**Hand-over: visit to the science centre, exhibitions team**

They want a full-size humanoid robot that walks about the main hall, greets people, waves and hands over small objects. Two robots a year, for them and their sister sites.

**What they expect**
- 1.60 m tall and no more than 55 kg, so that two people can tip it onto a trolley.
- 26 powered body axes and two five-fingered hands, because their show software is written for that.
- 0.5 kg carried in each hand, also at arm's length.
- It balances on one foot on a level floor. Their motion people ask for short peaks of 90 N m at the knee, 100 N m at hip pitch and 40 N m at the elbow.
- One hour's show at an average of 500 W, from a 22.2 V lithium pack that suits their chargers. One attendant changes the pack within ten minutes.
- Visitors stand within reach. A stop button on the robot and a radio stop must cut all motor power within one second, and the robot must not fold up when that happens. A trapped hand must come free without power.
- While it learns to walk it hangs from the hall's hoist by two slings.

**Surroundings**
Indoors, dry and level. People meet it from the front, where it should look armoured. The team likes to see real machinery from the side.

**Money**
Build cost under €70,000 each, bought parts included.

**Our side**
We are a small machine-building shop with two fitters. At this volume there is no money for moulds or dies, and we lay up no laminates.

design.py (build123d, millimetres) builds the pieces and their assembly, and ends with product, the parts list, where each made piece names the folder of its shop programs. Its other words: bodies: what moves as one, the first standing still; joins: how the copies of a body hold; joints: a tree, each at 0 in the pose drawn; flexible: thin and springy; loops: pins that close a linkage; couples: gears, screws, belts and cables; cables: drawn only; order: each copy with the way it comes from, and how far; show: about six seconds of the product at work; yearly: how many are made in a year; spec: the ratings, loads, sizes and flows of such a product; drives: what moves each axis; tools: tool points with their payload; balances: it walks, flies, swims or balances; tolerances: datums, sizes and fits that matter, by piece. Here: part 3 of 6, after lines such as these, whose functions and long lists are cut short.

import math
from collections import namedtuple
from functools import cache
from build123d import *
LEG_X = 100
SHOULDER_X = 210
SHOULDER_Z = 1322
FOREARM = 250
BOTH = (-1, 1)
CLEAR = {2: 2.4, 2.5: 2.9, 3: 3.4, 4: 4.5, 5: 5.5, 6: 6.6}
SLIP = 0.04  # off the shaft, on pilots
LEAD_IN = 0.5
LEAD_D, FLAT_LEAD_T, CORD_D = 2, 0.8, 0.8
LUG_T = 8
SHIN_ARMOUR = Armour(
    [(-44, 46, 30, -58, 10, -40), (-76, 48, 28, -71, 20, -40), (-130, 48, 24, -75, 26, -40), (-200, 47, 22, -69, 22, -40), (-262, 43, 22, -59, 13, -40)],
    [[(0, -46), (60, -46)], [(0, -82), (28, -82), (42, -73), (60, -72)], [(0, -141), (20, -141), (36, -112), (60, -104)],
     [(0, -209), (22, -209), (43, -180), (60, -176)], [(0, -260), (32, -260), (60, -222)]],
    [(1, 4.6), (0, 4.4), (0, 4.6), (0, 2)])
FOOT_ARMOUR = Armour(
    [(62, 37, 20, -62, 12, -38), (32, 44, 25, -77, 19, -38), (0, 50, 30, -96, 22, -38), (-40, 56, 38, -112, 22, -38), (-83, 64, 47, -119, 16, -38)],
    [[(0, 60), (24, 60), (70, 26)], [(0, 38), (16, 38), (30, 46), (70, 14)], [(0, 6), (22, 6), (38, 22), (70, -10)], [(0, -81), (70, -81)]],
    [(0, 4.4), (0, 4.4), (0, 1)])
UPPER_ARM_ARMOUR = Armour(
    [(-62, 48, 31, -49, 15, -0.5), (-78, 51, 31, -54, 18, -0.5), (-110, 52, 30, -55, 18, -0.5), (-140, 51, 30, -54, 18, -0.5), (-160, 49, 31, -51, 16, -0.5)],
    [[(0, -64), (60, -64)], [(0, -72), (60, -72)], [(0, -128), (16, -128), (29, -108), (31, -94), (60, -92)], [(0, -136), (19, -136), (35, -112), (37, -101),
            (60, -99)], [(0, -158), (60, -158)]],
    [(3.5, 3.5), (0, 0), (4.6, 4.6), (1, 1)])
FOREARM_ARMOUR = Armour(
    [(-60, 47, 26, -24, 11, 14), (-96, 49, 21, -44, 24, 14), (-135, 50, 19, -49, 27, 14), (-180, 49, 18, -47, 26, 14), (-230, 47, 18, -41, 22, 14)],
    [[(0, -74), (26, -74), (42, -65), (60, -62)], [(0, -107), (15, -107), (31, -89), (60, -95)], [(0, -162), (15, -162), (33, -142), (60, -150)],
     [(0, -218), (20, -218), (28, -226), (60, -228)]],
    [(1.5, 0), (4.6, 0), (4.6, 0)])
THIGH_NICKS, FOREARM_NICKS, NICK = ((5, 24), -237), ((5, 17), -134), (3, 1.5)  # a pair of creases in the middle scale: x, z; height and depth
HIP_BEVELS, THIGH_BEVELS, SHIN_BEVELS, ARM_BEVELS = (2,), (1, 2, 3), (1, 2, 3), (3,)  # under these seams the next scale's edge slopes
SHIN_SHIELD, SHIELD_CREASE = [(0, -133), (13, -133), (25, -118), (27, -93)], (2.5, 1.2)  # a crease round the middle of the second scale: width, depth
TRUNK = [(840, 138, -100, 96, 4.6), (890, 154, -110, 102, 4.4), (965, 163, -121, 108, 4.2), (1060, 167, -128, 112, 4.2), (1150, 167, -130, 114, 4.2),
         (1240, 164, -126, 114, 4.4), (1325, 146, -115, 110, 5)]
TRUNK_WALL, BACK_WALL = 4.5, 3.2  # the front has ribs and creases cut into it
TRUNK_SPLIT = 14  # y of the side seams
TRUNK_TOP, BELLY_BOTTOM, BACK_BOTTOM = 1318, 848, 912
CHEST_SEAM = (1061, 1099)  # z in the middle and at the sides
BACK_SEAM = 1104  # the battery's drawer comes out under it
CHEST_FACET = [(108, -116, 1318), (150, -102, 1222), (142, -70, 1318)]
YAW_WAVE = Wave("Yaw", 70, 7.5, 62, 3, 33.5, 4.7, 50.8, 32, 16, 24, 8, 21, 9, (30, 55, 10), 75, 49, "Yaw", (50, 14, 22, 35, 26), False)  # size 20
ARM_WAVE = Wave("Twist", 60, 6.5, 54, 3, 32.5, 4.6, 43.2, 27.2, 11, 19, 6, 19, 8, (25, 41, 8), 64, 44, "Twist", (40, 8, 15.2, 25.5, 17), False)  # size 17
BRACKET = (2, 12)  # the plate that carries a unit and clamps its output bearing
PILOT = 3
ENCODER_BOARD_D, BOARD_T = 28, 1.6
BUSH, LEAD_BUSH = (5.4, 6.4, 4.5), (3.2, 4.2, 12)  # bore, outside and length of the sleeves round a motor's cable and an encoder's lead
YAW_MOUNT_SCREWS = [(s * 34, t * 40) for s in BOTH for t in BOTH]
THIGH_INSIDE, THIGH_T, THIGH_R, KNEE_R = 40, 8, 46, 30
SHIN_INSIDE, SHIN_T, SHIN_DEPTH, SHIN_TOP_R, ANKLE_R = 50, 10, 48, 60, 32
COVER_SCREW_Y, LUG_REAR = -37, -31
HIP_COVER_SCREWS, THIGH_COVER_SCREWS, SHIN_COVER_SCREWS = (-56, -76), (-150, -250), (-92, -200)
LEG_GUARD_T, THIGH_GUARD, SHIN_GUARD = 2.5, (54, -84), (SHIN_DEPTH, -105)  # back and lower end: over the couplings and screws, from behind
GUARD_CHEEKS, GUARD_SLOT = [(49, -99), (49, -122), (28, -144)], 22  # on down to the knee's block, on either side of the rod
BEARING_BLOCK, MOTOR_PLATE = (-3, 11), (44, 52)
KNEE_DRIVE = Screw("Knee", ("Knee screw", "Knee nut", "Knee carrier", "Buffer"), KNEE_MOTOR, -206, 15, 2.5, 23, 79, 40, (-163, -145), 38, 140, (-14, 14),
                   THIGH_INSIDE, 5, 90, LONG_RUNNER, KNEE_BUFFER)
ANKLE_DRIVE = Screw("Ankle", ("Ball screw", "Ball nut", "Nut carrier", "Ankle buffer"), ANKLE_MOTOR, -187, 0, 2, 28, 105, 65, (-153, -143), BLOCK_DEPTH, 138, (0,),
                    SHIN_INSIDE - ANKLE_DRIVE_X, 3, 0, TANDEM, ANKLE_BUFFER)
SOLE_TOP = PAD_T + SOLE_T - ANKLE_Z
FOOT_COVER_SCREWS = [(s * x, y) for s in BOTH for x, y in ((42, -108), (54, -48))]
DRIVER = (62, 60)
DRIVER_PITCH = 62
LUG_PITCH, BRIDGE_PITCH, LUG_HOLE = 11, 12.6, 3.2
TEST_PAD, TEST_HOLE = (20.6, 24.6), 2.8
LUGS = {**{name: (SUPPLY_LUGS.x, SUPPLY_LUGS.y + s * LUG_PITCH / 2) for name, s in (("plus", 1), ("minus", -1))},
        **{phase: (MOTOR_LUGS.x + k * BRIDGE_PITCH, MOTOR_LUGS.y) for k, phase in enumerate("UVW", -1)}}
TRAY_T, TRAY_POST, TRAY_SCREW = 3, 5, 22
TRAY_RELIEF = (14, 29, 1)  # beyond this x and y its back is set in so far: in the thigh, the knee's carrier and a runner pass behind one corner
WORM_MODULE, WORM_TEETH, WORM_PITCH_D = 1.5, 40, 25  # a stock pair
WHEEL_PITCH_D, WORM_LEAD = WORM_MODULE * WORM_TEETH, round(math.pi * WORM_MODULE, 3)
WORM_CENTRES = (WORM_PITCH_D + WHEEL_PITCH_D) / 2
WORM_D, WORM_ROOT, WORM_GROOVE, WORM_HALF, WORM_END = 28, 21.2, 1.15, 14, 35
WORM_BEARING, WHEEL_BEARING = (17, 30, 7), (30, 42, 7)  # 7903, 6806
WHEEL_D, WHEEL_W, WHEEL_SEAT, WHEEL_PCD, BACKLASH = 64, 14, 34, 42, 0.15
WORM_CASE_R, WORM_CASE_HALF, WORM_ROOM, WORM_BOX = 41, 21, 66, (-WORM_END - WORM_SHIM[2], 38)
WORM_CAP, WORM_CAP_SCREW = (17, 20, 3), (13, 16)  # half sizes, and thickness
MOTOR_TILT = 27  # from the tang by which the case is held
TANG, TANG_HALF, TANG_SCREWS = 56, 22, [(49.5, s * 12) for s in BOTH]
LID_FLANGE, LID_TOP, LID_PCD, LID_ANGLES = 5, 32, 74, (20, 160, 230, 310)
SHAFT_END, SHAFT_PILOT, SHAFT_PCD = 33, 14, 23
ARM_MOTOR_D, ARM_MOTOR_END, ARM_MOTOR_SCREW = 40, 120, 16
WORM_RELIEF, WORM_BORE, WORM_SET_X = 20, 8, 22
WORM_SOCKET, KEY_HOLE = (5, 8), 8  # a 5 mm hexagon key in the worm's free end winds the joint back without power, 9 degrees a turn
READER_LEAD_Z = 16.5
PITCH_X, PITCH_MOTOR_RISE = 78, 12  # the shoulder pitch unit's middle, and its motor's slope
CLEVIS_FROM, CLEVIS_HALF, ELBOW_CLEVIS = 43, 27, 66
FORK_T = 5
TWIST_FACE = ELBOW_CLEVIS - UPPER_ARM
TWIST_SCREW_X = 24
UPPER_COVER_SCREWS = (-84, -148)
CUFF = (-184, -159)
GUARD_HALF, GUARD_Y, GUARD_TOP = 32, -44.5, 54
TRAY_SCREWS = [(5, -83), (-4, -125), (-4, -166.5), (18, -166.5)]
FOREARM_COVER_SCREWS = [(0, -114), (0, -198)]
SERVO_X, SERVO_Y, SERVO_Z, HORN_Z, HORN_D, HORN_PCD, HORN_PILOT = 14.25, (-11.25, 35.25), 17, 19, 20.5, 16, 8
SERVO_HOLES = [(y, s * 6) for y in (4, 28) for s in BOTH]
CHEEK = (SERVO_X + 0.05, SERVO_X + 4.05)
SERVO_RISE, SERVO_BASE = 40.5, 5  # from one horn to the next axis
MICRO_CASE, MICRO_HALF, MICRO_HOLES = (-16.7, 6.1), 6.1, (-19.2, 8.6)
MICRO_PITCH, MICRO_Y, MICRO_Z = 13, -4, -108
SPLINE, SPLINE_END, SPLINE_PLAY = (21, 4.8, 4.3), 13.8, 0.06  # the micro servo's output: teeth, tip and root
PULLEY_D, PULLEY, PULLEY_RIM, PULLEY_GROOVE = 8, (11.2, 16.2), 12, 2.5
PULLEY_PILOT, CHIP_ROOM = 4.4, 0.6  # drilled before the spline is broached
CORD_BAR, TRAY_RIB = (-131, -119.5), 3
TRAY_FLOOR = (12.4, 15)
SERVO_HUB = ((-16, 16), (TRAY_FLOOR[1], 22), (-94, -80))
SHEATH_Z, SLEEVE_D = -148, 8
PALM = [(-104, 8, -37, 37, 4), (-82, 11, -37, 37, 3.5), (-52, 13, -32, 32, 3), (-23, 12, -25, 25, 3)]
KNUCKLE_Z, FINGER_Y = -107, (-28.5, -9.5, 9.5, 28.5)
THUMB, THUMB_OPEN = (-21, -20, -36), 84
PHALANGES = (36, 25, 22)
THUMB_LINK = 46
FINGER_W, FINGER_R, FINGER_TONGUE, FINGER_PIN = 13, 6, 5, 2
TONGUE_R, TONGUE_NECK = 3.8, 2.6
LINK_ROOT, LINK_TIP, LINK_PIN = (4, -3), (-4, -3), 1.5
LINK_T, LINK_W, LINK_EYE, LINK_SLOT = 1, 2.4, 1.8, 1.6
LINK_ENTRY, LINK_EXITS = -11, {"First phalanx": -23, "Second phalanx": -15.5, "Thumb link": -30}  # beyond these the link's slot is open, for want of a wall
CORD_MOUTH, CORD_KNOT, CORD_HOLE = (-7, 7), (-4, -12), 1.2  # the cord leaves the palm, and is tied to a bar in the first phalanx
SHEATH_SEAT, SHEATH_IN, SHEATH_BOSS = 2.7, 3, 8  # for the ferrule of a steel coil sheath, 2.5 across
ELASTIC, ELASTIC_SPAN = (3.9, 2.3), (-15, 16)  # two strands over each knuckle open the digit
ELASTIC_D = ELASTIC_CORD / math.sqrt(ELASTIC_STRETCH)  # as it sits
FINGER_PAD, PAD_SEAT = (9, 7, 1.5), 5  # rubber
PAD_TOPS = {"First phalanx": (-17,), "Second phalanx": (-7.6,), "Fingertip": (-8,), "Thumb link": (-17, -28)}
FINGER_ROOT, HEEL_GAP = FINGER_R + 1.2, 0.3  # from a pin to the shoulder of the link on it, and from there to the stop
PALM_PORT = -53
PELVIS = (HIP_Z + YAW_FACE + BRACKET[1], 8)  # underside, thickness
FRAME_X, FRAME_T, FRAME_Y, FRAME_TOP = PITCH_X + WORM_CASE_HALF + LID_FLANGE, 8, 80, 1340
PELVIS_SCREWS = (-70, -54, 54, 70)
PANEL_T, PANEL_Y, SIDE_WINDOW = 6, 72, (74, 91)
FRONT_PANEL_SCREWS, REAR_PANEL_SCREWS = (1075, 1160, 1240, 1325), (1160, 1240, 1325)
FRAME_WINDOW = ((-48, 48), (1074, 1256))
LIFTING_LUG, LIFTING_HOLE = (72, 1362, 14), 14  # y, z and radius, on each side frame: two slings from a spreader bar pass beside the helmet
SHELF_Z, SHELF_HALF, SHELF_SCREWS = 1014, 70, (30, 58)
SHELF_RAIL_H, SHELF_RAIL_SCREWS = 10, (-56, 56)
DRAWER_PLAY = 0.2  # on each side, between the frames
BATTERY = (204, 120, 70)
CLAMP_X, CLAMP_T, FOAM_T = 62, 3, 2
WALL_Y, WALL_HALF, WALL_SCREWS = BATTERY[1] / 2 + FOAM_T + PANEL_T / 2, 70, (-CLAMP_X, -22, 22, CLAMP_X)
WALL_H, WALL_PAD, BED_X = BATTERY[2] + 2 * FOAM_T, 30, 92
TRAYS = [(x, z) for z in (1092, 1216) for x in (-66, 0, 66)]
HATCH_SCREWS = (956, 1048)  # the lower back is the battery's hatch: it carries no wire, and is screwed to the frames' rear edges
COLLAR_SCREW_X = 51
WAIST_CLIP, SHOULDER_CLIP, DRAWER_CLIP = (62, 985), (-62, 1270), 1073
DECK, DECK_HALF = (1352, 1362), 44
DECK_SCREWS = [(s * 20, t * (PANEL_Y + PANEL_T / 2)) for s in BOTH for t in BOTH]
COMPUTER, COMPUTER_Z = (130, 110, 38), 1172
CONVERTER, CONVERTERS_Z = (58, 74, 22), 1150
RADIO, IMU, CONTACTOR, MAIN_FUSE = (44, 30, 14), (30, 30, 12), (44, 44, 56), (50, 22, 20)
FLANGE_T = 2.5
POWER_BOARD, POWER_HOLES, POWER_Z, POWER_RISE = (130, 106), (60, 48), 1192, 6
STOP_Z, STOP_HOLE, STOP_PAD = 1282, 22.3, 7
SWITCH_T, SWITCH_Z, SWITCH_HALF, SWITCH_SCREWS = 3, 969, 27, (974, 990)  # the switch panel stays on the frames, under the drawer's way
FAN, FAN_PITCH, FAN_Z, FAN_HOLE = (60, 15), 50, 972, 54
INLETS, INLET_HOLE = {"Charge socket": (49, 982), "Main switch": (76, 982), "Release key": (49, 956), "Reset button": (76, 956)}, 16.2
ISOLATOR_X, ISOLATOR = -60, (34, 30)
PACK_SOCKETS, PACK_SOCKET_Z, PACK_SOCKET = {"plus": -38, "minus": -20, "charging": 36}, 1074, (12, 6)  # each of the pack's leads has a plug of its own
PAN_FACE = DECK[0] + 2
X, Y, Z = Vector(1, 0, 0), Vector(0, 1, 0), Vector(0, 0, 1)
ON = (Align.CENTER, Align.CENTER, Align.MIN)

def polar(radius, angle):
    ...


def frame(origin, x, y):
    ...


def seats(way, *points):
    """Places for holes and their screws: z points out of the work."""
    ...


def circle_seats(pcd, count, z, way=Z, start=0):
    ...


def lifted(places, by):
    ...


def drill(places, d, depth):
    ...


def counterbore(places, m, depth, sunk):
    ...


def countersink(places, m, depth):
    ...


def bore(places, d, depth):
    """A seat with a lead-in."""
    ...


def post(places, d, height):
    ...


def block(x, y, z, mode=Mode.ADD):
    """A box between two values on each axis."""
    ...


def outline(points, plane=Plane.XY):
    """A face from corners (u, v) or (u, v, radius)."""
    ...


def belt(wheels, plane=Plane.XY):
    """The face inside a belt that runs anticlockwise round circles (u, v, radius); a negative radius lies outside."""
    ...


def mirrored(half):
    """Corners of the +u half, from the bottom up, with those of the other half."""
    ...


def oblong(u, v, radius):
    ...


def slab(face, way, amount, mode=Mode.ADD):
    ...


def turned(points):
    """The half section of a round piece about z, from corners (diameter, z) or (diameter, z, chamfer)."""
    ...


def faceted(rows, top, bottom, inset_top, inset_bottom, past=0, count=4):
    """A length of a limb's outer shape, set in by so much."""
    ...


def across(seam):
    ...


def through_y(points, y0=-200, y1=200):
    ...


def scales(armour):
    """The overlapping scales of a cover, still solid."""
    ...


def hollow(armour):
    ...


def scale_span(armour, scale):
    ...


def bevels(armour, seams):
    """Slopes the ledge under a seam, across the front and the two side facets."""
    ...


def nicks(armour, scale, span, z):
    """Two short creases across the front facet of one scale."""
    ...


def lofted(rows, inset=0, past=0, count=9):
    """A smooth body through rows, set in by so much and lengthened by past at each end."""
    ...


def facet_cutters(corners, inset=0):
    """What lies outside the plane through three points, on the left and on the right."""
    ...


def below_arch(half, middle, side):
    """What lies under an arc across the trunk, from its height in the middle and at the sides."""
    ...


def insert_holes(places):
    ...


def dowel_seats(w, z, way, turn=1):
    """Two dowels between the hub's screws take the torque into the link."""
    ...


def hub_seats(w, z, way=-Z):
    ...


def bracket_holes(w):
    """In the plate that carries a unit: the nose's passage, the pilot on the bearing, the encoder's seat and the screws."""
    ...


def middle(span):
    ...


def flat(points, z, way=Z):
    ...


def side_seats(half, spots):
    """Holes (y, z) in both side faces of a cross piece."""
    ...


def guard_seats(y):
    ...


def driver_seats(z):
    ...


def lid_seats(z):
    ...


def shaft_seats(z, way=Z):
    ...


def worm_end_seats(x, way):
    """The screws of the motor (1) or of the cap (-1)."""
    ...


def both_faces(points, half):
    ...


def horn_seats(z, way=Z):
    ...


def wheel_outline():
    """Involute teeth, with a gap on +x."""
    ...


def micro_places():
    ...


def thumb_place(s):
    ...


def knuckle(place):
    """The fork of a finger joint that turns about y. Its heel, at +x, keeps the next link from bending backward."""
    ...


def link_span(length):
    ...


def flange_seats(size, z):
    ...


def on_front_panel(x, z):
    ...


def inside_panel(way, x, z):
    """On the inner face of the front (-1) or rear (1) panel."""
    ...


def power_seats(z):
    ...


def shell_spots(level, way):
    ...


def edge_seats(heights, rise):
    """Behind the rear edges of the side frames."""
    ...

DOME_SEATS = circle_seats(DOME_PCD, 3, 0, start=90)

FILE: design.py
@cache
def make_shin_cover():
    width, depth = SHIELD_CREASE
    inner = [(x - width, z + width * (z < SHIN_SHIELD[-1][1])) for x, z in SHIN_SHIELD]
    floor = faceted(SHIN_ARMOUR.rows, *scale_span(SHIN_ARMOUR, 1), *[step + depth for step in SHIN_ARMOUR.steps[1]])
    with BuildPart() as cover:
        add(scales(SHIN_ARMOUR))
        bevels(SHIN_ARMOUR, SHIN_BEVELS)
        add(through_y(across(SHIN_SHIELD) + across(inner)[::-1], -100, -55) - floor, mode=Mode.SUBTRACT)
        add(hollow(SHIN_ARMOUR), mode=Mode.SUBTRACT)
        for s in BOTH:
            for z in SHIN_COVER_SCREWS:
                block((s * SHIN_INSIDE, s * (SHIN_INSIDE - LUG_T - 2)), (COVER_SCREW_Y - 6, LUG_REAR), (z - 6, z + 6))
        insert_holes(side_seats(SHIN_INSIDE, [(COVER_SCREW_Y, z) for z in SHIN_COVER_SCREWS]))
    return cover.part


@cache
def make_foot_cover():
    with BuildPart() as cover:
        add(scales(FOOT_ARMOUR))
        add(hollow(FOOT_ARMOUR), mode=Mode.SUBTRACT)
        slab(outline([(-30, -4), (-52, 36, 20), (-52, 70), (-30, 70)], Plane.YZ.offset(-80)), X, 160, Mode.SUBTRACT)  # room for the shin
        for s in BOTH:  # and for its plates, with pitch and roll both at their ends
            slab(outline([(-30, -36), (-49, -24, 10), (-49, 18, 10), (-59, 36, 10), (-59, 70), (-30, 70)], Plane.YZ.offset(s * 28)), s * X, 52, Mode.SUBTRACT)
        post(flat(FOOT_COVER_SCREWS, SOLE_TOP), 12, 10)
        add(through_y(mirrored([(31, SOLE_TOP - 1), (28, SOLE_TOP + 9, 3)]), -140, -100), mode=Mode.SUBTRACT)  # toe gap
        insert_holes(flat(FOOT_COVER_SCREWS, SOLE_TOP, -Z))
    return cover.part


def leg_guard(inside, d, back, end, cheeks=()):
    """A plate between the side plates, on a rib that closes the coupling's room from above and on a post."""
    half, edge = inside - 0.5, [(back, end + 4), (back, end), *cheeks]
    with BuildPart() as guard:
        add(through_y(oblong((-half, half), (end, MOTOR_PLATE[1] + 4), 4), back - LEG_GUARD_T, back))
        block((-half, half), (d.back, back), (MOTOR_PLATE[0], MOTOR_PLATE[0] + LEG_GUARD_T))
        for s in BOTH if cheeks else ():
            inner = [(y - LEG_GUARD_T, z + 1.2 * (z < cheeks[0][1])) for y, z in reversed(edge)]
            slab(outline(edge + inner, Plane.YZ.offset(s * GUARD_SLOT)), s * X, half - GUARD_SLOT)
        post(guard_seats(d.back), 11, back - d.back)
        drill(flat([(0, d.y)], MOTOR_PLATE[1], -Z), d.motor.d + 2, 10)
        counterbore(guard_seats(back), 3, back - d.back, back - d.back - 4)
    return guard.part


@cache
def make_thigh_guard():
    return leg_guard(THIGH_INSIDE, KNEE_DRIVE, *THIGH_GUARD, GUARD_CHEEKS)


@cache
def make_shin_guard():
    return leg_guard(SHIN_INSIDE, ANKLE_DRIVE, *SHIN_GUARD)

# ======== Drivers

@cache
def make_driver_tray():
    with BuildPart() as tray:
        slab(outline(oblong((-DRIVER[0] / 2, DRIVER[0] / 2), (-DRIVER_PITCH + 1, DRIVER_PITCH - 1), 3)), Z, TRAY_T)
        for s in BOTH:
            post([Pos(0, s * DRIVER_PITCH / 2) * p for p in driver_seats(TRAY_T)], 6, TRAY_POST)
            drill([Pos(0, s * DRIVER_PITCH / 2) * p for p in driver_seats(TRAY_T + TRAY_POST)], 1.8, TRAY_T + TRAY_POST)
            for t in BOTH:
                slab(outline(oblong((t * 7, t * 21), (s * 12, s * 47), 4)), Z, TRAY_T, Mode.SUBTRACT)
                block((t * TRAY_RELIEF[0], t * DRIVER[0]), (s * TRAY_RELIEF[1], s * DRIVER_PITCH), (0, TRAY_RELIEF[2]), Mode.SUBTRACT)
        drill(flat([(0, s * TRAY_SCREW) for s in BOTH], TRAY_T), CLEAR[3], TRAY_T)
    return tray.part


@cache
def make_driver_board():
    with BuildPart() as board:
        Box(*DRIVER, BOARD_T, align=ON)
        drill(driver_seats(BOARD_T), 2.7, BOARD_T)
        drill(flat(LUGS.values(), BOARD_T), LUG_HOLE, BOARD_T)
        drill(flat([TEST_PAD], BOARD_T), TEST_HOLE, BOARD_T)
    return board.part


# ======== Worm units

TANG_FRAME = Rot(0, 0, -MOTOR_TILT)
TWIST_SERVO = frame((0, 0, SERVO_RISE + HORN_Z - FOREARM), -X, Y)


@cache
def make_worm_case():
    top = WORM_CENTRES + WORM_CASE_HALF
    with BuildPart() as case:
        with BuildSketch(Plane.XY.offset(-WORM_CASE_HALF)) as plan:
            Circle(WORM_CASE_R)
            add(outline([(WORM_BOX[0], 0), (WORM_BOX[1], 0), (WORM_BOX[1], top), (WORM_BOX[0], top, 3)]))
            add(TANG_FRAME * outline(oblong((0, TANG), (-TANG_HALF, TANG_HALF), 2)))
            fillet([v for v in plan.vertices() if abs(math.hypot(v.X, v.Y) - WORM_CASE_R) < 0.01], 6.5)
        extrude(amount=2 * WORM_CASE_HALF)
        bore(both_faces([(0, 0)], WORM_CASE_HALF), WORM_ROOM, 2 * WORM_CASE_HALF)
        bore(seats(X, (WORM_BOX[1], WORM_CENTRES, 0)) + seats(-X, (WORM_BOX[0], WORM_CENTRES, 0)), WORM_BEARING[1], WORM_BOX[1] - WORM_BOX[0])
        drill(lid_seats(WORM_CASE_HALF) + [Rot(0, 180, 0) * p for p in lid_seats(WORM_CASE_HALF)], 4, 11)
        drill(worm_end_seats(WORM_BOX[1], 1) + worm_end_seats(WORM_BOX[0], -1), 3, 8)
        drill([TANG_FRAME * p for p in both_faces(TANG_SCREWS, WORM_CASE_HALF)], 5, 14)
        drill(seats(Y, (WORM_SET_X, top, 0)), 5, 12)  # for the worm's set screw, and for grease
        drill(seats(Y, (0, top, READER_LEAD_Z)), LEAD_BUSH[1], top - WORM_ROOM / 2 + 1)  # the encoder's lead, potted in its sleeve
        drill([TANG_FRAME * p for p in seats(-Y, (TANG_SCREWS[0][0], -TANG_HALF, 0))], 3, 9)
    return case.part


@cache
def make_worm_lid():
    face, seat = WORM_CASE_HALF, LID_TOP - 2 - WHEEL_BEARING[2]
    with BuildPart() as lid:
        revolve(turned([(WORM_ROOM - 5, face - PILOT), (WORM_ROOM - SLIP, face - PILOT, LEAD_IN), (WORM_ROOM - SLIP, face), (2 * WORM_CASE_R, face),
                        (2 * WORM_CASE_R, face + LID_FLANGE, LEAD_IN), (WORM_ROOM - SLIP, face + LID_FLANGE),
                        (WORM_ROOM - SLIP, LID_TOP, 1), (WHEEL_BEARING[1] - 3, LID_TOP), (WHEEL_BEARING[1] - 3, LID_TOP - 2), (WHEEL_BEARING[1], LID_TOP - 2),
                        (WHEEL_BEARING[1], seat, LEAD_IN), (WORM_ROOM - 5, seat)]), Axis.Z)
        drill(lid_seats(face + LID_FLANGE), CLEAR[4], LID_FLANGE)
    return lid.part


@cache
def make_wheel_shaft():
    journal, seat, flange = WHEEL_BEARING[0], LID_TOP - 2 - WHEEL_BEARING[2], -WHEEL_W / 2
    ends = lambda s: [(WHEEL_SEAT - SLIP, s * seat, 0.3), (journal, s * seat), (journal, s * SHAFT_END, LEAD_IN), (SHAFT_PILOT - SLIP, s * SHAFT_END),
                      (SHAFT_PILOT - SLIP, s * (SHAFT_END + PILOT), LEAD_IN), (10, s * (SHAFT_END + PILOT))]
    with BuildPart() as shaft:
        revolve(turned([*ends(-1)[::-1], (WHEEL_SEAT - SLIP, flange - 7), (WHEEL_PCD + 8, flange - 7, LEAD_IN), (WHEEL_PCD + 8, flange, LEAD_IN),
                        (WHEEL_SEAT - SLIP, flange), *ends(1)]), Axis.Z)
        drill(shaft_seats(SHAFT_END) + shaft_seats(-SHAFT_END, -Z), 4, 12)
        drill(circle_seats(WHEEL_PCD, 4, flange), 4, 7)
    return shaft.part


@cache
def make_worm_wheel():
    twist = math.degrees(WHEEL_W * WORM_MODULE / WORM_PITCH_D / (WHEEL_PITCH_D / 2))
    with BuildPart() as wheel:
        add(Solid.extrude_linear_with_rotation(Pos(0, 0, -WHEEL_W / 2) * Rot(0, 0, -twist / 2) * wheel_outline(), (0, 0, 0), (0, 0, WHEEL_W), twist))
        Torus(WORM_CENTRES, WORM_PITCH_D / 2 - WORM_MODULE, mode=Mode.SUBTRACT)  # the throat
        bore(both_faces([(0, 0)], WHEEL_W / 2), WHEEL_SEAT, WHEEL_W)
        drill(circle_seats(WHEEL_PCD, 4, WHEEL_W / 2), CLEAR[4], WHEEL_W)
    return wheel.part


def worm_blank():
    journal, shoulder = WORM_BEARING[0], WORM_END - WORM_BEARING[2]
    ends = lambda s: [(WORM_D, s * WORM_HALF, 1), (WORM_RELIEF, s * WORM_HALF), (WORM_RELIEF, s * shoulder), (journal, s * shoulder),
                      (journal, s * WORM_END, 0.3)]
    floor = WORM_SOCKET[1] + 4 - WORM_END
    return turned([(0, -WORM_END), *ends(-1)[::-1], *ends(1), (WORM_BORE, WORM_END), (WORM_BORE, floor), (0, floor)])


WORM_SET_SEATS = seats(Y, (0, WORM_RELIEF / 2, WORM_SET_X))


@cache
def make_worm():
    """Single start, right hand, along z, hardened and ground, with its ends machined to order; the motor's shaft enters at +z."""
    flank, over = math.tan(math.radians(20)), WORM_D / 2 + 0.3
    wide = WORM_GROOVE / 2 + flank * (over - WORM_ROOT / 2)
    groove = outline([(WORM_ROOT / 2, -WORM_GROOVE / 2), (over, -wide), (over, wide), (WORM_ROOT / 2, WORM_GROOVE / 2)], Plane.XZ)
    turn = Solid.sweep(groove, Wire([Edge.make_helix(WORM_LEAD, WORM_LEAD, WORM_D / 2)]), is_frenet=True)
    with BuildPart() as worm:
        revolve(worm_blank(), Axis.Z)
        for k in range(-4, 4):
            add(Pos(0, 0, k * WORM_LEAD) * Rot(0, 0, 90) * turn, mode=Mode.SUBTRACT)
        drill(WORM_SET_SEATS, 4, WORM_RELIEF / 2)
        with BuildSketch(Plane.XY.offset(-WORM_END)):
            RegularPolygon(WORM_SOCKET[0] / 2 + 0.04, 6, major_radius=False)
        extrude(amount=WORM_SOCKET[1], mode=Mode.SUBTRACT)
    return worm.part


@cache
def make_worm_cap():
    half_y, half_z, thick = WORM_CAP
    with BuildPart() as cap:
        slab(outline(oblong((-half_z, half_z), (-half_y, half_y), 4)), Z, thick)
        drill(flat([(s * WORM_CAP_SCREW[1], t * WORM_CAP_SCREW[0]) for s in BOTH for t in BOTH], thick), CLEAR[3], thick)
        drill(flat([(0, 0)], thick), KEY_HOLE, thick)
    return cap.part


@cache
def make_arm_motor_case():
    """Planetary stage and brushless motor in one can, along z in the worm's frame."""
    face, half = WORM_BOX[1], WORM_CASE_HALF
    with BuildPart() as case:
        slab(outline(oblong((-half, half), (-half, half), 3), Plane.XY.offset(face)), Z, 5)
        revolve(turned([(0, face - 2), (WORM_BEARING[1] - 4, face - 2), (WORM_BEARING[1] - 4, WORM_END), (WORM_BEARING[1] - SLIP, WORM_END),
                        (WORM_BEARING[1] - SLIP, face + 5), (ARM_MOTOR_D - 2, face + 5), (ARM_MOTOR_D - 2, face + 16),
                        (ARM_MOTOR_D, face + 16), (ARM_MOTOR_D, ARM_MOTOR_END, 3), (0, ARM_MOTOR_END)]), Axis.Z)
        drill(flat([(0, 0)], face + 16), 8.06, 20)
        drill(flat([(s * ARM_MOTOR_SCREW, t * ARM_MOTOR_SCREW) for s in BOTH for t in BOTH], face + 5), CLEAR[3], 5)
    return case.part


@cache
def make_arm_motor_shaft():
    with BuildPart() as shaft:
        revolve(turned([(0, WORM_END - 15), (8, WORM_END - 15, LEAD_IN), (8, WORM_BOX[1] + 15.9), (0, WORM_BOX[1] + 15.9)]), Axis.Z)
        block((-4, 4), (3, 5), (0, WORM_END - 2), Mode.SUBTRACT)
    return shaft.part


# ======== Arm

def clevis(length, neck):
    """Holds a worm case by its tang. z runs from the joint's axis to the flange that turns it; the cheeks stand at +y and -y."""
    slab(outline(oblong((-TANG_HALF, TANG_HALF), (-CLEVIS_HALF, CLEVIS_HALF), 2), Plane.XY.offset(CLEVIS_FROM)), Z, ELBOW_CLEVIS - CLEVIS_FROM)
    if neck:
        post(flat([(0, 0)], ELBOW_CLEVIS), neck, length - ELBOW_CLEVIS)
    block((-30, 30), (-WORM_CASE_HALF - 0.05, WORM_CASE_HALF + 0.05), (0, TANG), Mode.SUBTRACT)
    drill([p for s in BOTH for p in seats(s * Y, *[(v, s * CLEVIS_HALF, r) for r, v in TANG_SCREWS])], CLEAR[5], 6)


SHOULDER_CLEVIS = SHOULDER_X - PITCH_X - SHAFT_END


@cache
def make_shoulder_clevis():
    with BuildPart() as part:
        clevis(SHOULDER_CLEVIS, 38)
        bore(flat([(0, 0)], SHOULDER_CLEVIS), SHAFT_PILOT, SHOULDER_CLEVIS)
        drill(shaft_seats(TANG, -Z), CLEAR[4], 50)
        drill(shaft_seats(TANG, -Z), 7.5, SHOULDER_CLEVIS - TANG - 12)
    return part.part


@cache
def make_elbow_clevis():
    with BuildPart() as part:
        clevis(ELBOW_CLEVIS, 0)
        bore(flat([(0, 0)], ELBOW_CLEVIS), ARM_WAVE.bore, ELBOW_CLEVIS)
        counterbore(hub_seats(ARM_WAVE, TANG), 3, 10, 4)
        bore(dowel_seats(ARM_WAVE, ELBOW_CLEVIS, Z), ARM_WAVE.m, ELBOW_CLEVIS - TANG)
    return part.part


def fork_holes():
    drill(flat([(0, 0)], FORK_T), SHAFT_PILOT, FORK_T)
    drill(shaft_seats(FORK_T), CLEAR[4], FORK_T)
    drill(lifted(DOME_SEATS, FORK_T), 3, FORK_T)


TWIST_SPOTS = [(s * TWIST_SCREW_X, TWIST_FACE + middle(BRACKET)) for s in BOTH]


@cache
def make_upper_arm_plate():
    low = TWIST_FACE + BRACKET[0] + 3
    with BuildPart() as plate:
        slab(belt([(0, 0, 45), (-42, -62, -10), (-28, low, 4), (28, low, 4), (42, -62, -10)]), Z, FORK_T)
        slab(outline(oblong((-15, 15), (-136, -96), 10)), Z, FORK_T, Mode.SUBTRACT)
        fork_holes()
        drill(flat(TWIST_SPOTS, FORK_T), CLEAR[4], FORK_T)
        drill(flat([(0, z) for z in UPPER_COVER_SCREWS], FORK_T), 3, FORK_T)
        drill(flat([(0, TWIST_SPOTS[0][1])], FORK_T), CLEAR[3], FORK_T)
    return plate.part


@cache
def make_twist_bracket():
    with BuildPart() as bracket:
        slab(outline(oblong((-34, 34), (-SHAFT_END, SHAFT_END), 3), Plane.XY.offset(BRACKET[0])), Z, BRACKET[1] - BRACKET[0])
        bracket_holes(ARM_WAVE)
        drill([p for s in BOTH for p in seats(s * Y, *[(x, s * SHAFT_END, middle(BRACKET)) for x, _ in TWIST_SPOTS])], 4, 11)
        drill(seats(-Y, (0, -SHAFT_END, middle(BRACKET))), 3, 9)  # for the cuff
    return bracket.part


@cache
def make_forearm_plate():
    with BuildPart() as plate:
        slab(belt([(0, 0, 40), (-29, -66, -20), (-2, -206, 12), (14, -206, 12), (46, -78, -20)]), Z, FORK_T)
        fork_holes()
        drill(flat(TRAY_SCREWS, FORK_T), CLEAR[3], FORK_T)
        drill(flat(FOREARM_COVER_SCREWS, FORK_T), 3, FORK_T)
    return plate.part


@cache
def make_upper_arm_cover():
    face = -SHAFT_END - FORK_T
    with BuildPart() as cover:
        add(scales(UPPER_ARM_ARMOUR))
        bevels(UPPER_ARM_ARMOUR, ARM_BEVELS)
        add(hollow(UPPER_ARM_ARMOUR), mode=Mode.SUBTRACT)
        post(seats(-Y, *[(0, face, z) for z in UPPER_COVER_SCREWS]), 11, 12)
        counterbore(seats(-Y, *[(0, face - 24, z) for z in UPPER_COVER_SCREWS]), 3, 24, 20)
    return cover.part


@cache
def make_cuff():
    """The black band under the upper arm's cover."""
    face = -SHAFT_END - FORK_T
    with BuildPart() as cuff:
        slab(outline([(35, 4), (38, 4), (38, face - 3, 7), (-38, face - 3, 7), (-38, 4), (-35, 4), (-35, face, 3), (35, face, 3)], Plane.XY.offset(CUFF[0])), Z,
             CUFF[1] - CUFF[0])
        drill(seats(-Y, *[(x, face - 3, z) for x, z in TWIST_SPOTS]), 8.5, 3)
        drill(seats(-Y, (0, face - 3, TWIST_SPOTS[0][1])), CLEAR[3], 3)
    return cuff.part


@cache
def make_elbow_guard():
    front, lug = GUARD_Y, TANG_SCREWS[0][0]
    with BuildPart() as guard:
        slab(outline([(front, GUARD_TOP), (front, -18, 40), (-24, -40), (-22.5, -38.3), (front + 2.3, -17.2, 38), (front + 2.3, GUARD_TOP)],
                     Plane.YZ.offset(-GUARD_HALF)), X, 2 * GUARD_HALF)
        block((-14, 14), (front + 1, -TANG_HALF), (lug - 5.5, GUARD_TOP))
        counterbore(seats(-Y, (0, front, lug)), 3, 30, -front - TANG_HALF - 4)
    return guard.part


@cache
def make_forearm_cover():
    face = SHAFT_END + FORK_T
    with BuildPart() as cover:
        add(scales(FOREARM_ARMOUR))
        nicks(FOREARM_ARMOUR, 1, *FOREARM_NICKS)
        add(hollow(FOREARM_ARMOUR), mode=Mode.SUBTRACT)
        post(side_seats(face, FOREARM_COVER_SCREWS), 11, 6)
        counterbore(side_seats(face + 20, FOREARM_COVER_SCREWS), 3, 20, 16)
    return cover.part


def servo_screws(place):
    return [place * p for p in side_seats(CHEEK[1], SERVO_HOLES)]


CORD_SPOTS = [(k * MICRO_PITCH + PULLEY_D / 2, MICRO_Y - middle(PULLEY)) for k in range(-2, 3)]


@cache
def make_forearm_tray():
    """Carries the five finger servos and the twist servo. The sheaths push on a bar that is one with the servos' block and is screwed to both plates."""
    floor, bulkhead = TRAY_FLOOR, (-171, -162)
    with BuildPart() as tray:
        block((-SHAFT_END, SHAFT_END), (MICRO_Y, floor[1]), (-122, -77))
        block((-SHAFT_END, SHAFT_END), (MICRO_Y, floor[0]), (MICRO_Z - MICRO_CASE[1] - 0.3, MICRO_Z - MICRO_CASE[0] + 0.3), Mode.SUBTRACT)
        block((-SHAFT_END, SHAFT_END), floor, (bulkhead[1], -122))
        block((-SHAFT_END, SHAFT_END), (-22, floor[0]), CORD_BAR)
        block((-SHAFT_END, SHAFT_END), (-12, 34), bulkhead)
        for s in BOTH:
            block((s * CHEEK[0], s * CHEEK[1]), (-2, 34), (-202, bulkhead[0]))
            block((s * (SHAFT_END - TRAY_RIB), s * SHAFT_END), (-10, floor[0]), (bulkhead[1], CORD_BAR[0]))
        drill(servo_screws(TWIST_SERVO), CLEAR[2.5], 4)
        drill([place * p for place in micro_places() for p in flat([(x, 0) for x in MICRO_HOLES], 0)], 1.8, 7)
        drill(flat(CORD_SPOTS, CORD_BAR[0], -Z), CORD_HOLE, CORD_BAR[1] - CORD_BAR[0])
        drill(flat(CORD_SPOTS, CORD_BAR[0], -Z), SHEATH_SEAT, SHEATH_IN)
        drill(flat(CORD_SPOTS, CORD_BAR[1]), 2, 5)
        drill(seats(Y, (0, floor[1], SHEATH_Z)), 16, 3)
        block((-30, 30), floor, (MICRO_Z - 4, MICRO_Z + 2), Mode.SUBTRACT)  # the servos' leads
        insert_holes(side_seats(SHAFT_END, TRAY_SCREWS))
    return tray.part


@cache
def make_servo_bracket():
    """Stands on one servo's horn and holds the next by its sides."""
    with BuildPart() as bracket:
        block((-CHEEK[1], CHEEK[1]), (-14, 14), (0, SERVO_RISE + 1))
        block((-CHEEK[0], CHEEK[0]), (-14, 14), (SERVO_BASE, SERVO_RISE + 1), Mode.SUBTRACT)
        drill(flat([(0, 0)], SERVO_BASE), HORN_PILOT, SERVO_BASE)
        counterbore(horn_seats(SERVO_BASE), 2, SERVO_BASE, 2.5)
        drill(servo_screws(NEXT_SERVO), CLEAR[2.5], 4)
    return bracket.part


NEXT_SERVO = frame((0, 0, SERVO_RISE), X, -Z)


@cache
def make_servo_case():
    with BuildPart() as case:
        slab(outline(oblong((-SERVO_X, SERVO_X), SERVO_Y, 3), Plane.XY.offset(-SERVO_Z)), Z, 2 * SERVO_Z)
        drill(both_faces([(0, 0)], SERVO_Z), HORN_D + 0.1, 5.1)
        Hole(4.05)
        drill(side_seats(SERVO_X, SERVO_HOLES), 2.5, 5)
    return case.part


@cache
def make_servo_horn():
    """Horn and idler, on one shaft."""
    ends = lambda s: [(8, s * (SERVO_Z - 5)), (HORN_D, s * (SERVO_Z - 5)), (HORN_D, s * HORN_Z)]
    with BuildPart() as horn:
        revolve(turned([(0, -HORN_Z), *ends(-1)[::-1], *ends(1), (0, HORN_Z)]), Axis.Z)
        drill(horn_seats(HORN_Z) + horn_seats(-HORN_Z, -Z), 2, 6)
    return horn.part


@cache
def make_micro_servo_case():
    with BuildPart() as case:
        block(MICRO_CASE, (-MICRO_HALF, MICRO_HALF), (-15.9, 6.8))
        block((MICRO_HOLES[0] - 2.2, MICRO_HOLES[1] + 2.2), (-MICRO_HALF, MICRO_HALF), (0, 2.5))
        post(flat([(0, 0)], 6.8), 11.6, 4)
        drill(flat([(0, 0)], 10.8), 4.86, 6.1)
        drill(flat([(x, 0) for x in MICRO_HOLES], 2.5), 2.3, 2.5)
    return case.part


def spline_corners(play=0):
    """The 21-tooth spline of micro servos."""
    teeth, tip, root = SPLINE
    tooth = ((root, -0.4), (tip, -0.1), (tip, 0.1), (root, 0.4))
    return [polar((d + play) / 2, 360 * (k + share) / teeth) for k in range(teeth) for d, share in tooth]


@cache
def make_micro_servo_output():
    neck = PULLEY[0] - 0.4
    with BuildPart() as output:
        post(flat([(0, 0)], neck, -Z), SPLINE[1], 6)
        slab(outline(spline_corners(), Plane.XY.offset(neck)), Z, SPLINE_END - neck)
        drill(flat([(0, 0)], SPLINE_END), 2, 5)
    return output.part


@cache
def make_servo_hub():
    with BuildPart() as hub:
        block(*SERVO_HUB)
        fillet(hub.edges().filter_by(Axis.Y), 2)
    return hub.part


def pulley_section():
    (low, high), core, floor = PULLEY, PULLEY_D - CORD_D, SPLINE_END + CHIP_ROOM
    near, far = (middle(PULLEY) + s * PULLEY_GROOVE / 2 for s in BOTH)
    return turned([(PULLEY_PILOT, low), (PULLEY_RIM, low, 0.3), (PULLEY_RIM, near), (core, near), (core, far), (PULLEY_RIM, far), (PULLEY_RIM, high, 0.3),
                   (CLEAR[2], high), (CLEAR[2], floor), (PULLEY_PILOT, floor)])


@cache
def make_cord_pulley():
    """Its broached spline takes the servo's torque; the screw only keeps it on."""
    with BuildPart() as pulley:
        revolve(pulley_section(), Axis.Z)
        slab(outline(spline_corners(SPLINE_PLAY), Plane.XY.offset(PULLEY[0])), Z, SPLINE_END - PULLEY[0], Mode.SUBTRACT)
        drill(flat([((PULLEY_D + CORD_D) / 2, 0)], PULLEY[1]), CORD_HOLE, 2)  # the cord is drawn tight through this hole, and knotted
    return pulley.part


# ======== Hand

def elastic_seats(z):
    return flat([(ELASTIC[0], s * ELASTIC[1]) for s in BOTH], z)


def phalanx(name, length, first=False, tip=False):
    """Its root turns about y at the origin; it reaches down to the next pin, or to the fingertip. It grips with its side at -x."""
    r, root, slot, (pad_length, pad_width, _) = FINGER_R, -FINGER_ROOT, (-LINK_SLOT / 2, LINK_SLOT / 2), FINGER_PAD
    far = [(12, 6 - length), (10, 2.2 - length), (6, 0.5 - length), (0, -length)] if tip else [(13, 4 - length), (0, 4 - length)]
    with BuildPart() as part:
        revolve(turned([(0, root), (13, root, 0.8), (12.6, root - 2), (11.2, (root + 4 - length) / 2), *far]), Axis.Z)
        block((-r, r), (-10, 10), (-60, 0), Mode.INTERSECT)
        for top in PAD_TOPS[name]:
            block((-PAD_SEAT, 0), (-pad_width / 2, pad_width / 2), (top - pad_length, top))
            block((-r, -PAD_SEAT), (-r, r), (top - pad_length - 0.2, top + 0.2 if first else root), Mode.SUBTRACT)
        with BuildSketch(Plane.XZ):  # the tongue leaves the link's pin its way round the joint
            Circle(TONGUE_R)
            add(outline([(-TONGUE_R, 0), (-PAD_SEAT, root), (TONGUE_NECK, root), (TONGUE_NECK, 0)]))
            if not first:
                with Locations(LINK_TIP):
                    Circle(r + LINK_TIP[0])
        extrude(amount=FINGER_TONGUE / 2, both=True)
        block((-r, r), slot, (root, r), Mode.SUBTRACT)
        drill(seats(Y, (0, r, 0)), FINGER_PIN + 0.3, 2 * r)
        if not tip:
            slab(belt([(0, -length, r), (0, 4 - length, r - 1.5)], Plane.XZ.offset(FINGER_W / 2)), Y, FINGER_W)
            knuckle(Pos(0, 0, -length))
            (x, z), arm, room = LINK_ROOT, math.hypot(*LINK_ROOT), LINK_EYE + 0.3
            slab(belt([(arm, 0, room), (x, -z, room), (-arm, -length, room), (-x, z - length, room)], Plane.XZ.offset(slot[1])), Y, LINK_SLOT, Mode.SUBTRACT)
            block((-r, -PAD_SEAT / 2), slot, (-length, LINK_EXITS[name]), Mode.SUBTRACT)
        if first:
            block((-r, 0), slot, (CORD_KNOT[1] - 3, root), Mode.SUBTRACT)
            block((0, r), slot, (LINK_ENTRY, root), Mode.SUBTRACT)
            post(seats(Y, (CORD_KNOT[0], slot[0], CORD_KNOT[1])), 2.4, LINK_SLOT)
            drill(elastic_seats(root), ELASTIC_D + 0.4, root - ELASTIC_SPAN[0])
            block((ELASTIC[0] - 0.9, r), (-r, r), (ELASTIC_SPAN[0] - 2.5, ELASTIC_SPAN[0]), Mode.SUBTRACT)  # for the elastic's knot
        else:
            drill(seats(Y, (LINK_TIP[0], r, LINK_TIP[1])), LINK_PIN, 2 * r)
    return part.part


@cache
def make_first_phalanx():
    return phalanx("First phalanx", PHALANGES[0], first=True)


@cache
def make_second_phalanx():
    return phalanx("Second phalanx", PHALANGES[1])


@cache
def make_fingertip():
    return phalanx("Fingertip", PHALANGES[2], tip=True)


@cache
def make_thumb_link():
    return phalanx("Thumb link", THUMB_LINK, first=True)


def crossed_link(length):
    span = link_span(length)
    with BuildPart() as link:
        with BuildSketch(Plane.XY.offset(-LINK_T / 2)):
            Rectangle(span, LINK_W, align=(Align.MIN, Align.CENTER))
            with Locations((0, 0), (span, 0)):
                Circle(LINK_EYE)
                Circle(LINK_PIN / 2 + 0.1, mode=Mode.SUBTRACT)
        extrude(amount=LINK_T)
    return link.part


@cache
def make_first_tie():
    return crossed_link(PHALANGES[0])


@cache
def make_second_tie():
    return crossed_link(PHALANGES[1])


@cache
def make_thumb_tie():
    return crossed_link(THUMB_LINK)


@cache
def make_finger_pad():
    length, width, thick = FINGER_PAD
    with BuildPart() as pad:
        slab(outline(oblong((-length / 2, length / 2), (-width / 2, width / 2), 1.5)), Z, thick)
    return pad.part


def palm(side):
    with BuildPart() as hand:
        add(lofted(PALM, count=5))
        for s in BOTH:
            slab(belt([(0, 0, 11.5), (0, -25, 7)], Plane.XZ.offset(-s * HORN_Z)), s * Y, 4)
        for y in FINGER_Y:
            slab(belt([(0, KNUCKLE_Z, FINGER_R), (0, KNUCKLE_Z + 12, 4)], Plane.XZ.offset(FINGER_W / 2 - y)), Y, FINGER_W)
        slab(belt([(THUMB[0], THUMB[2], FINGER_R), (-4, THUMB[2], 8)], Plane.XZ.offset(FINGER_W / 2 - THUMB[1])), Y, FINGER_W)
        slab(outline([(-33, -92, 2), (33, -92, 2), (22, -44, 4), (-22, -46, 4)], Plane.YZ.offset(5)), -X, 30, Mode.SUBTRACT)  # hollow of the palm
        drill(seats(X, (15, 0, PALM_PORT)), 10, 12)
        for place in [*[Pos(0, y, KNUCKLE_Z) for y in FINGER_Y], thumb_place(1) * Rot(0, 0, 180)]:
            mouth = [place * Pos(CORD_MOUTH[0], 0, CORD_MOUTH[1])]
            post(mouth, SHEATH_SEAT + 3, SHEATH_BOSS)
            drill(lifted(mouth, 10), CORD_HOLE, 10)
            drill(lifted(mouth, 10), SHEATH_SEAT, 10 - SHEATH_IN)
            drill([place * p for p in elastic_seats(ELASTIC_SPAN[1])], ELASTIC_D + 0.4, 10)
            knuckle(place)
        block((-7, 4), (THUMB[1] - 3.2, THUMB[1] + 3.2), (-50, THUMB[2] + 8), Mode.SUBTRACT)  # the thumb's sheath and elastic
        drill([p for s in BOTH for p in [frame((0, 0, 0), X, -s * Z) * q for q in horn_seats(HORN_Z + 4)]], CLEAR[2], 4)
        if side < 0:
            mirror(about=Plane.YZ, mode=Mode.REPLACE)
    return hand.part


@cache
def make_left_palm():
    return palm(1)


@cache
def make_right_palm():
    return palm(-1)


# ======== Torso frame

PELVIS_TOP = PELVIS[0] + PELVIS[1]
PELVIS_MODULES = [("Inertial unit", IMU, (0, -48)), ("Contactor", CONTACTOR, (0, 6)), ("Main fuse", MAIN_FUSE, (0, 56))]
FRONT_MODULES = [("Computer converter", CONVERTER, inside_panel(-1, 50, CONVERTERS_Z)), ("Servo converter", CONVERTER, inside_panel(-1, -50, CONVERTERS_Z)),
                 ("Radio stop", RADIO, inside_panel(-1, 0, 1286))]
COMPUTER_PLACE = inside_panel(1, 0, COMPUTER_Z)
PAN_SERVO = Pos(0, 0, PAN_FACE - HORN_Z)


@cache
def make_pelvis():
    with BuildPart() as plate:
        slab(outline(mirrored([(116, -FRAME_Y, 5), (147, -46, 8), (147, 46, 8), (116, FRAME_Y, 5)])), Z, PELVIS[1])
        drill(flat([(s * LEG_X, 0) for s in BOTH], PELVIS[1]), YAW_WAVE.case + 2, PELVIS[1])
        drill(flat([(s * LEG_X + x, y) for s in BOTH for x, y in YAW_MOUNT_SCREWS], PELVIS[1]), CLEAR[5], PELVIS[1])
        drill(flat([(s * (FRAME_X + FRAME_T / 2), y) for s in BOTH for y in PELVIS_SCREWS], PELVIS[1]), CLEAR[4], PELVIS[1])
        drill([Pos(*at) * p for _, size, at in PELVIS_MODULES for p in flange_seats(size, PELVIS[1])], 3, PELVIS[1])
        for s in BOTH:  # the yaw encoder's lead
            slab(outline(oblong((s * (LEG_X - 12), s * (LEG_X + 1)), (30, 47), 4)), Z, PELVIS[1], Mode.SUBTRACT)
    return plate.part


@cache
def make_side_frame():
    """Lies in x, y as it stands in y, z."""
    arch, y = YAW_WAVE.case / 2 + 7, FRAME_Y
    with BuildPart() as plate:
        with BuildSketch():
            add(outline([(-y, PELVIS_TOP), (-arch, PELVIS_TOP), (-arch, 1007, 25), (arch, 1007, 25), (arch, PELVIS_TOP), (y, PELVIS_TOP), (y, FRAME_TOP),
                         (-y, FRAME_TOP, 5)]))
            add(belt([(y, FRAME_TOP - 2, 0), LIFTING_LUG, (LIFTING_LUG[0] - 20, FRAME_TOP - 2, 0)]))
            with Locations((0, SHOULDER_Z)):
                Circle(WORM_CASE_R + 3)
            add(outline(oblong(*FRAME_WINDOW, 16)), mode=Mode.SUBTRACT)
        extrude(amount=FRAME_T)
        drill(flat([(0, SHOULDER_Z)], FRAME_T), WORM_ROOM + 0.4, FRAME_T)
        drill([Pos(0, SHOULDER_Z) * Rot(0, 0, PITCH_MOTOR_RISE) * p for p in lid_seats(FRAME_T)], CLEAR[4], FRAME_T)
        drill(flat([LIFTING_LUG[:2]], FRAME_T), LIFTING_HOLE, FRAME_T)
        drill(flat(FRAME_SPOTS + SHELF_SPOTS + SHELF_RAIL_SPOTS, FRAME_T), CLEAR[3], FRAME_T)
        drill(flat([WAIST_CLIP, SHOULDER_CLIP], FRAME_T), 3, FRAME_T)
        drill(flat(shell_spots("lower", -1) + shell_spots("upper", -1) + shell_spots("upper", 1), FRAME_T), 4, FRAME_T)
        for m, heights in ((4, HATCH_SCREWS), (3, (*SWITCH_SCREWS, DRAWER_CLIP))):
            drill(seats(X, *[(y, z, FRAME_T / 2) for z in heights]), m, 12)
        drill(seats(-Y, *[(u, PELVIS_TOP, FRAME_T / 2) for u in PELVIS_SCREWS]), 4, 15)
    return plate.part


PANEL_MIDDLE = PANEL_Y + PANEL_T / 2
FRAME_SPOTS = [(-PANEL_MIDDLE, z) for z in FRONT_PANEL_SCREWS] + [(PANEL_MIDDLE, z) for z in REAR_PANEL_SCREWS]

SHELF_SPOTS = [(y, SHELF_Z + PANEL_T / 2) for y in SHELF_SCREWS]
SHELF_RAIL_SPOTS = [(y, SHELF_Z - SHELF_RAIL_H / 2) for y in SHELF_RAIL_SCREWS]


def panel(bottom, screws):
    """A wall between the side frames, lying in x, y as it stands in x, z; the neck deck stands on its middle."""
    slab(outline(mirrored([(FRAME_X, bottom), (FRAME_X, FRAME_TOP), (DECK_HALF, FRAME_TOP), (DECK_HALF, DECK[0])])), Z, PANEL_T)
    drill(side_seats(FRAME_X, [(z, PANEL_T / 2) for z in screws]), 3, 11)
    drill(seats(Y, *[(s * x, z, PANEL_T / 2) for s in BOTH for x, z in ((DECK_SCREWS[0][0], DECK[0]), (COLLAR_SCREW_X, FRAME_TOP))]), 3, 11)


def side_windows(*heights):
    for s in BOTH:
        for span in heights:
            slab(outline(oblong([s * x for x in SIDE_WINDOW], span, 8)), Z, PANEL_T, Mode.SUBTRACT)


def panel_taps(places):
    drill(flat([(p.position.X, p.position.Z) for p in places], PANEL_T), 3, PANEL_T)


@cache
def make_front_panel():
    with BuildPart() as plate:
        panel(1028, FRONT_PANEL_SCREWS)
        panel_taps([on_front_panel(x, z + s * TRAY_SCREW) for x, z in TRAYS for s in BOTH])
        panel_taps([place * p for _, size, place in FRONT_MODULES for p in flange_seats(size, 0)])
        for x in (-48, 48):
            for low, high in ((1040, 1106), (1196, 1262)):
                slab(outline(oblong((x - 34 * (x > 0) - 10 * (x < 0), x + 10 * (x > 0) + 34 * (x < 0)), (low, high), 8)), Z, PANEL_T, Mode.SUBTRACT)
            slab(outline(oblong((x * 0.85, x * 1.85), (1282, 1318), 8)), Z, PANEL_T, Mode.SUBTRACT)  # harness
        side_windows((1040, 1130), (1172, 1266))
    return plate.part


@cache
def make_rear_panel():
    with BuildPart() as plate:
        panel(1112, REAR_PANEL_SCREWS)
        panel_taps([COMPUTER_PLACE * p for p in flange_seats(COMPUTER, 0)] + power_seats(0))
        slab(outline(oblong((-86, 86), (1248, 1316), 14)), Z, PANEL_T, Mode.SUBTRACT)
        slab(outline(oblong((-52, 52), (1126, 1232), 10)), Z, PANEL_T, Mode.SUBTRACT)
        side_windows((1126, 1232))
    return plate.part


@cache
def make_switch_panel():
    """Lies in x, y as it stands in x, z."""
    low, high, ear, edge, tall = SWITCH_Z - SWITCH_HALF, SWITCH_Z + SWITCH_HALF, SWITCH_SCREWS[0] - 6, FRAME_X + FRAME_T, FAN_Z + FAN[0] / 2
    with BuildPart() as plate:
        slab(outline(mirrored([(92, low, 4), (100, ear, 4), (edge, ear, 2), (edge, high, 2), (36, high, 4), (30, tall, 4)])), Z, SWITCH_T)
        drill(flat([(p.position.X, p.position.Z) for p in edge_seats(SWITCH_SCREWS, 0)], SWITCH_T), CLEAR[3], SWITCH_T)
        drill(flat([(0, FAN_Z)], SWITCH_T), FAN_HOLE, SWITCH_T)
        drill([Pos(0, FAN_Z) * p for p in fan_seats(SWITCH_T)], 3, SWITCH_T)
        drill(flat([(ISOLATOR_X, SWITCH_Z)], SWITCH_T), STOP_HOLE, SWITCH_T)
        drill(flat(INLETS.values(), SWITCH_T), INLET_HOLE, SWITCH_T)
    return plate.part


def wall_seats(xs, z, way=Z):
    return flat([(x, s * WALL_Y) for x in xs for s in BOTH], z, way)


@cache
def make_battery_shelf():
    """The floor of the battery's drawer."""
    half = FRAME_X - DRAWER_PLAY
    with BuildPart() as shelf:
        block((-half, half), (-SHELF_HALF, SHELF_HALF), (0, PANEL_T))
        for x in (-56, 0, 56):
            slab(outline(oblong((x - 24, x + 24), (-53, 53), 10)), Z, PANEL_T, Mode.SUBTRACT)
        drill(side_seats(half, [(y, PANEL_T / 2) for y in SHELF_SCREWS]), 3, 11)
        countersink(wall_seats(WALL_SCREWS, 0, -Z), 3, PANEL_T)
    return shelf.part


@cache
def make_battery_wall():
    """In front of the pack and behind it; it lies in x, y as it stands in x, z. The pack's plugs are reached through its window."""
    with BuildPart() as wall:
        block((-WALL_HALF, WALL_HALF), (0, WALL_H), (-PANEL_T / 2, PANEL_T / 2))
        slab(outline(oblong((-55, 55), (WALL_PAD + 12, WALL_H - 8), 8), Plane.XY.offset(-PANEL_T / 2)), Z, PANEL_T, Mode.SUBTRACT)
        drill(seats(-Y, *[(x, 0, 0) for x in WALL_SCREWS]) + seats(Y, *[(s * CLAMP_X, WALL_H, 0) for s in BOTH]), 3, 13)
    return wall.part


@cache
def make_shelf_rail():
    """The drawer slides in on two of these, up to their hooks; it lies in x, y as it stands in y, z."""
    low, hook = SHELF_Z - SHELF_RAIL_H, -SHELF_HALF
    with BuildPart() as rail:
        slab(outline([(hook - 7, low, 2), (SHELF_HALF, low, 2), (SHELF_HALF, SHELF_Z - 2), (SHELF_HALF - 4, SHELF_Z), (hook, SHELF_Z),
                      (hook, SHELF_Z + PANEL_T), (hook - 7, SHELF_Z + PANEL_T, 2)]), Z, PANEL_T)
        drill(flat(SHELF_RAIL_SPOTS, PANEL_T), 3, PANEL_T)
    return rail.part


@cache
def make_battery_clamp():
    with BuildPart() as clamp:
        slab(outline(oblong((-10, 10), (-SHELF_HALF, SHELF_HALF), 4)), Z, CLAMP_T)
        drill(wall_seats((0,), CLAMP_T), CLEAR[3], CLAMP_T)
    return clamp.part


@cache
def make_battery_pad():
    with BuildPart() as pad:
        slab(outline(oblong((-10, 10), (-55, 55), 2)), Z, FOAM_T + 1)  # cut thicker than it sits, and squeezed by a third
    return pad.part


@cache
def make_battery():
    with BuildPart() as pack:
        Box(*BATTERY, align=ON)
        fillet(pack.edges().filter_by(Axis.X), 5)
        sockets = seats(Y, *[(x, BATTERY[1] / 2, PACK_SOCKET_Z - SHELF_Z - PANEL_T - FOAM_T) for x in PACK_SOCKETS.values()])
        post(sockets, *PACK_SOCKET)
        drill(lifted(sockets, PACK_SOCKET[1]), PACK_SOCKET[0] - 3, PACK_SOCKET[1])
    return pack.part


@cache
def make_standoff(m, across_flats, length):
    """Tapped at the top, with a stud below."""
    with BuildPart() as standoff:
        with BuildSketch():
            RegularPolygon(across_flats / 2, 6, major_radius=False)
        extrude(amount=length)
        post(flat([(0, 0)], 0, -Z), m, 5.5)
        drill(flat([(0, 0)], length), m, min(length - 1, 10))
    return standoff.part


@cache
def make_module(size):
    """A bought box with two flanges."""
    with BuildPart() as module:
        Box(*size, align=ON)
        fillet(module.edges().filter_by(Axis.Z), 3)
        Box(size[0] + 18, 12, FLANGE_T, align=ON)
        drill(flange_seats(size, FLANGE_T), CLEAR[3], FLANGE_T)
    return module.part


@cache
def make_power_board():
    with BuildPart() as board:
        Box(*POWER_BOARD, BOARD_T, align=ON)
        drill(flat([(s * POWER_HOLES[0], t * POWER_HOLES[1]) for s in BOTH for t in BOTH], BOARD_T), 3.2, BOARD_T)
    return board.part


@cache
def make_stop_button():
    """The panel's outer face is z = 0."""
    with BuildPart() as button:
        revolve(turned([(0, -47), (21, -47), (21, -20), (22, -20), (22, 0), (29.5, 0), (29.5, 11), (20, 11), (20, 20), (40, 20), (40, 28), (30, 36),
                        (0, 39)]), Axis.Z)
    return button.part


@cache
def make_panel_fitting(head, height, depth):
    with BuildPart() as fitting:
        revolve(turned([(0, -depth), (16, -depth), (16, 0), (head, 0), (head, height, 1), (12, height), (12, height - 2), (0, height - 2)]), Axis.Z)
    return fitting.part


@cache
def make_release_key():
    """Drawn without its key."""
    with BuildPart() as switch:
        add(make_panel_fitting(19, 4, 26))
        block((-0.8, 0.8), (-3.5, 3.5), (-10, 2), Mode.SUBTRACT)
    return switch.part


@cache
def make_isolator():
    """It is put through the panel from inside; the panel's outer face is z = 0."""
    d, depth = ISOLATOR
    with BuildPart() as switch:
        revolve(turned([(0, -SWITCH_T - depth), (d, -SWITCH_T - depth, 2), (d, -SWITCH_T), (22, -SWITCH_T), (22, 8), (14, 8), (14, 12), (0, 12)]), Axis.Z)
        slab(outline(oblong((-9, 9), (-2.5, 2.5), 2), Plane.XY.offset(12)), Z, 10)
    return switch.part


@cache
def make_fan():
    side, thick = FAN
    with BuildPart() as fan:
        slab(outline(oblong((-side / 2, side / 2), (-side / 2, side / 2), 4)), Z, thick)
        drill(flat([(0, 0)], thick), side - 3, thick)
        post(flat([(0, 0)], 0), 29, thick - 1)
        with PolarLocations(21, 7):
            with Locations((0, 0, thick / 2)):
                Box(16, 12, 0.8, rotation=(40, 0, 0))
        drill(fan_seats(thick), 4.3, thick)
    return fan.part


def fan_seats(z, way=Z):
    return flat([(s * FAN_PITCH / 2, t * FAN_PITCH / 2) for s in BOTH for t in BOTH], z, way)


# ======== Trunk shells. Sintered, as the shop lays up no glass laminate

@cache
def trunk_outside():
    return lofted(TRUNK).cut(*facet_cutters(CHEST_FACET))


@cache
def trunk_wall(wall):
    return trunk_outside().cut(lofted(TRUNK, wall, 2).cut(*facet_cutters(CHEST_FACET, wall)))


def shell(level, way):
    """A quarter of the trunk's skin."""
    add(trunk_wall(BACK_WALL if way > 0 else TRUNK_WALL))
    block((-200, 200), (TRUNK_SPLIT + way * 0.4, way * 200), (BELLY_BOTTOM, TRUNK_TOP), Mode.INTERSECT)
    gap, mode = (0.6, Mode.SUBTRACT) if level == "upper" else (-0.6, Mode.INTERSECT)
    if way < 0:
        add(below_arch(TRUNK[3][1] + 10, *[z + gap for z in CHEST_SEAM]), mode=mode)
    else:
        block((-200, 200), (0, 200), (800, BACK_SEAM + gap), mode)


def side_bosses(level, way):
    """By these a shell is screwed to the side frames."""
    face, room = FRAME_X + FRAME_T, lofted(TRUNK, (BACK_WALL if way > 0 else TRUNK_WALL) - 1.5)
    add([room & (p * Solid.make_cylinder(7, 70)) for p in side_seats(face, shell_spots(level, way))])
    counterbore(side_seats(face + 70, shell_spots(level, way)), 4, 70, 66)
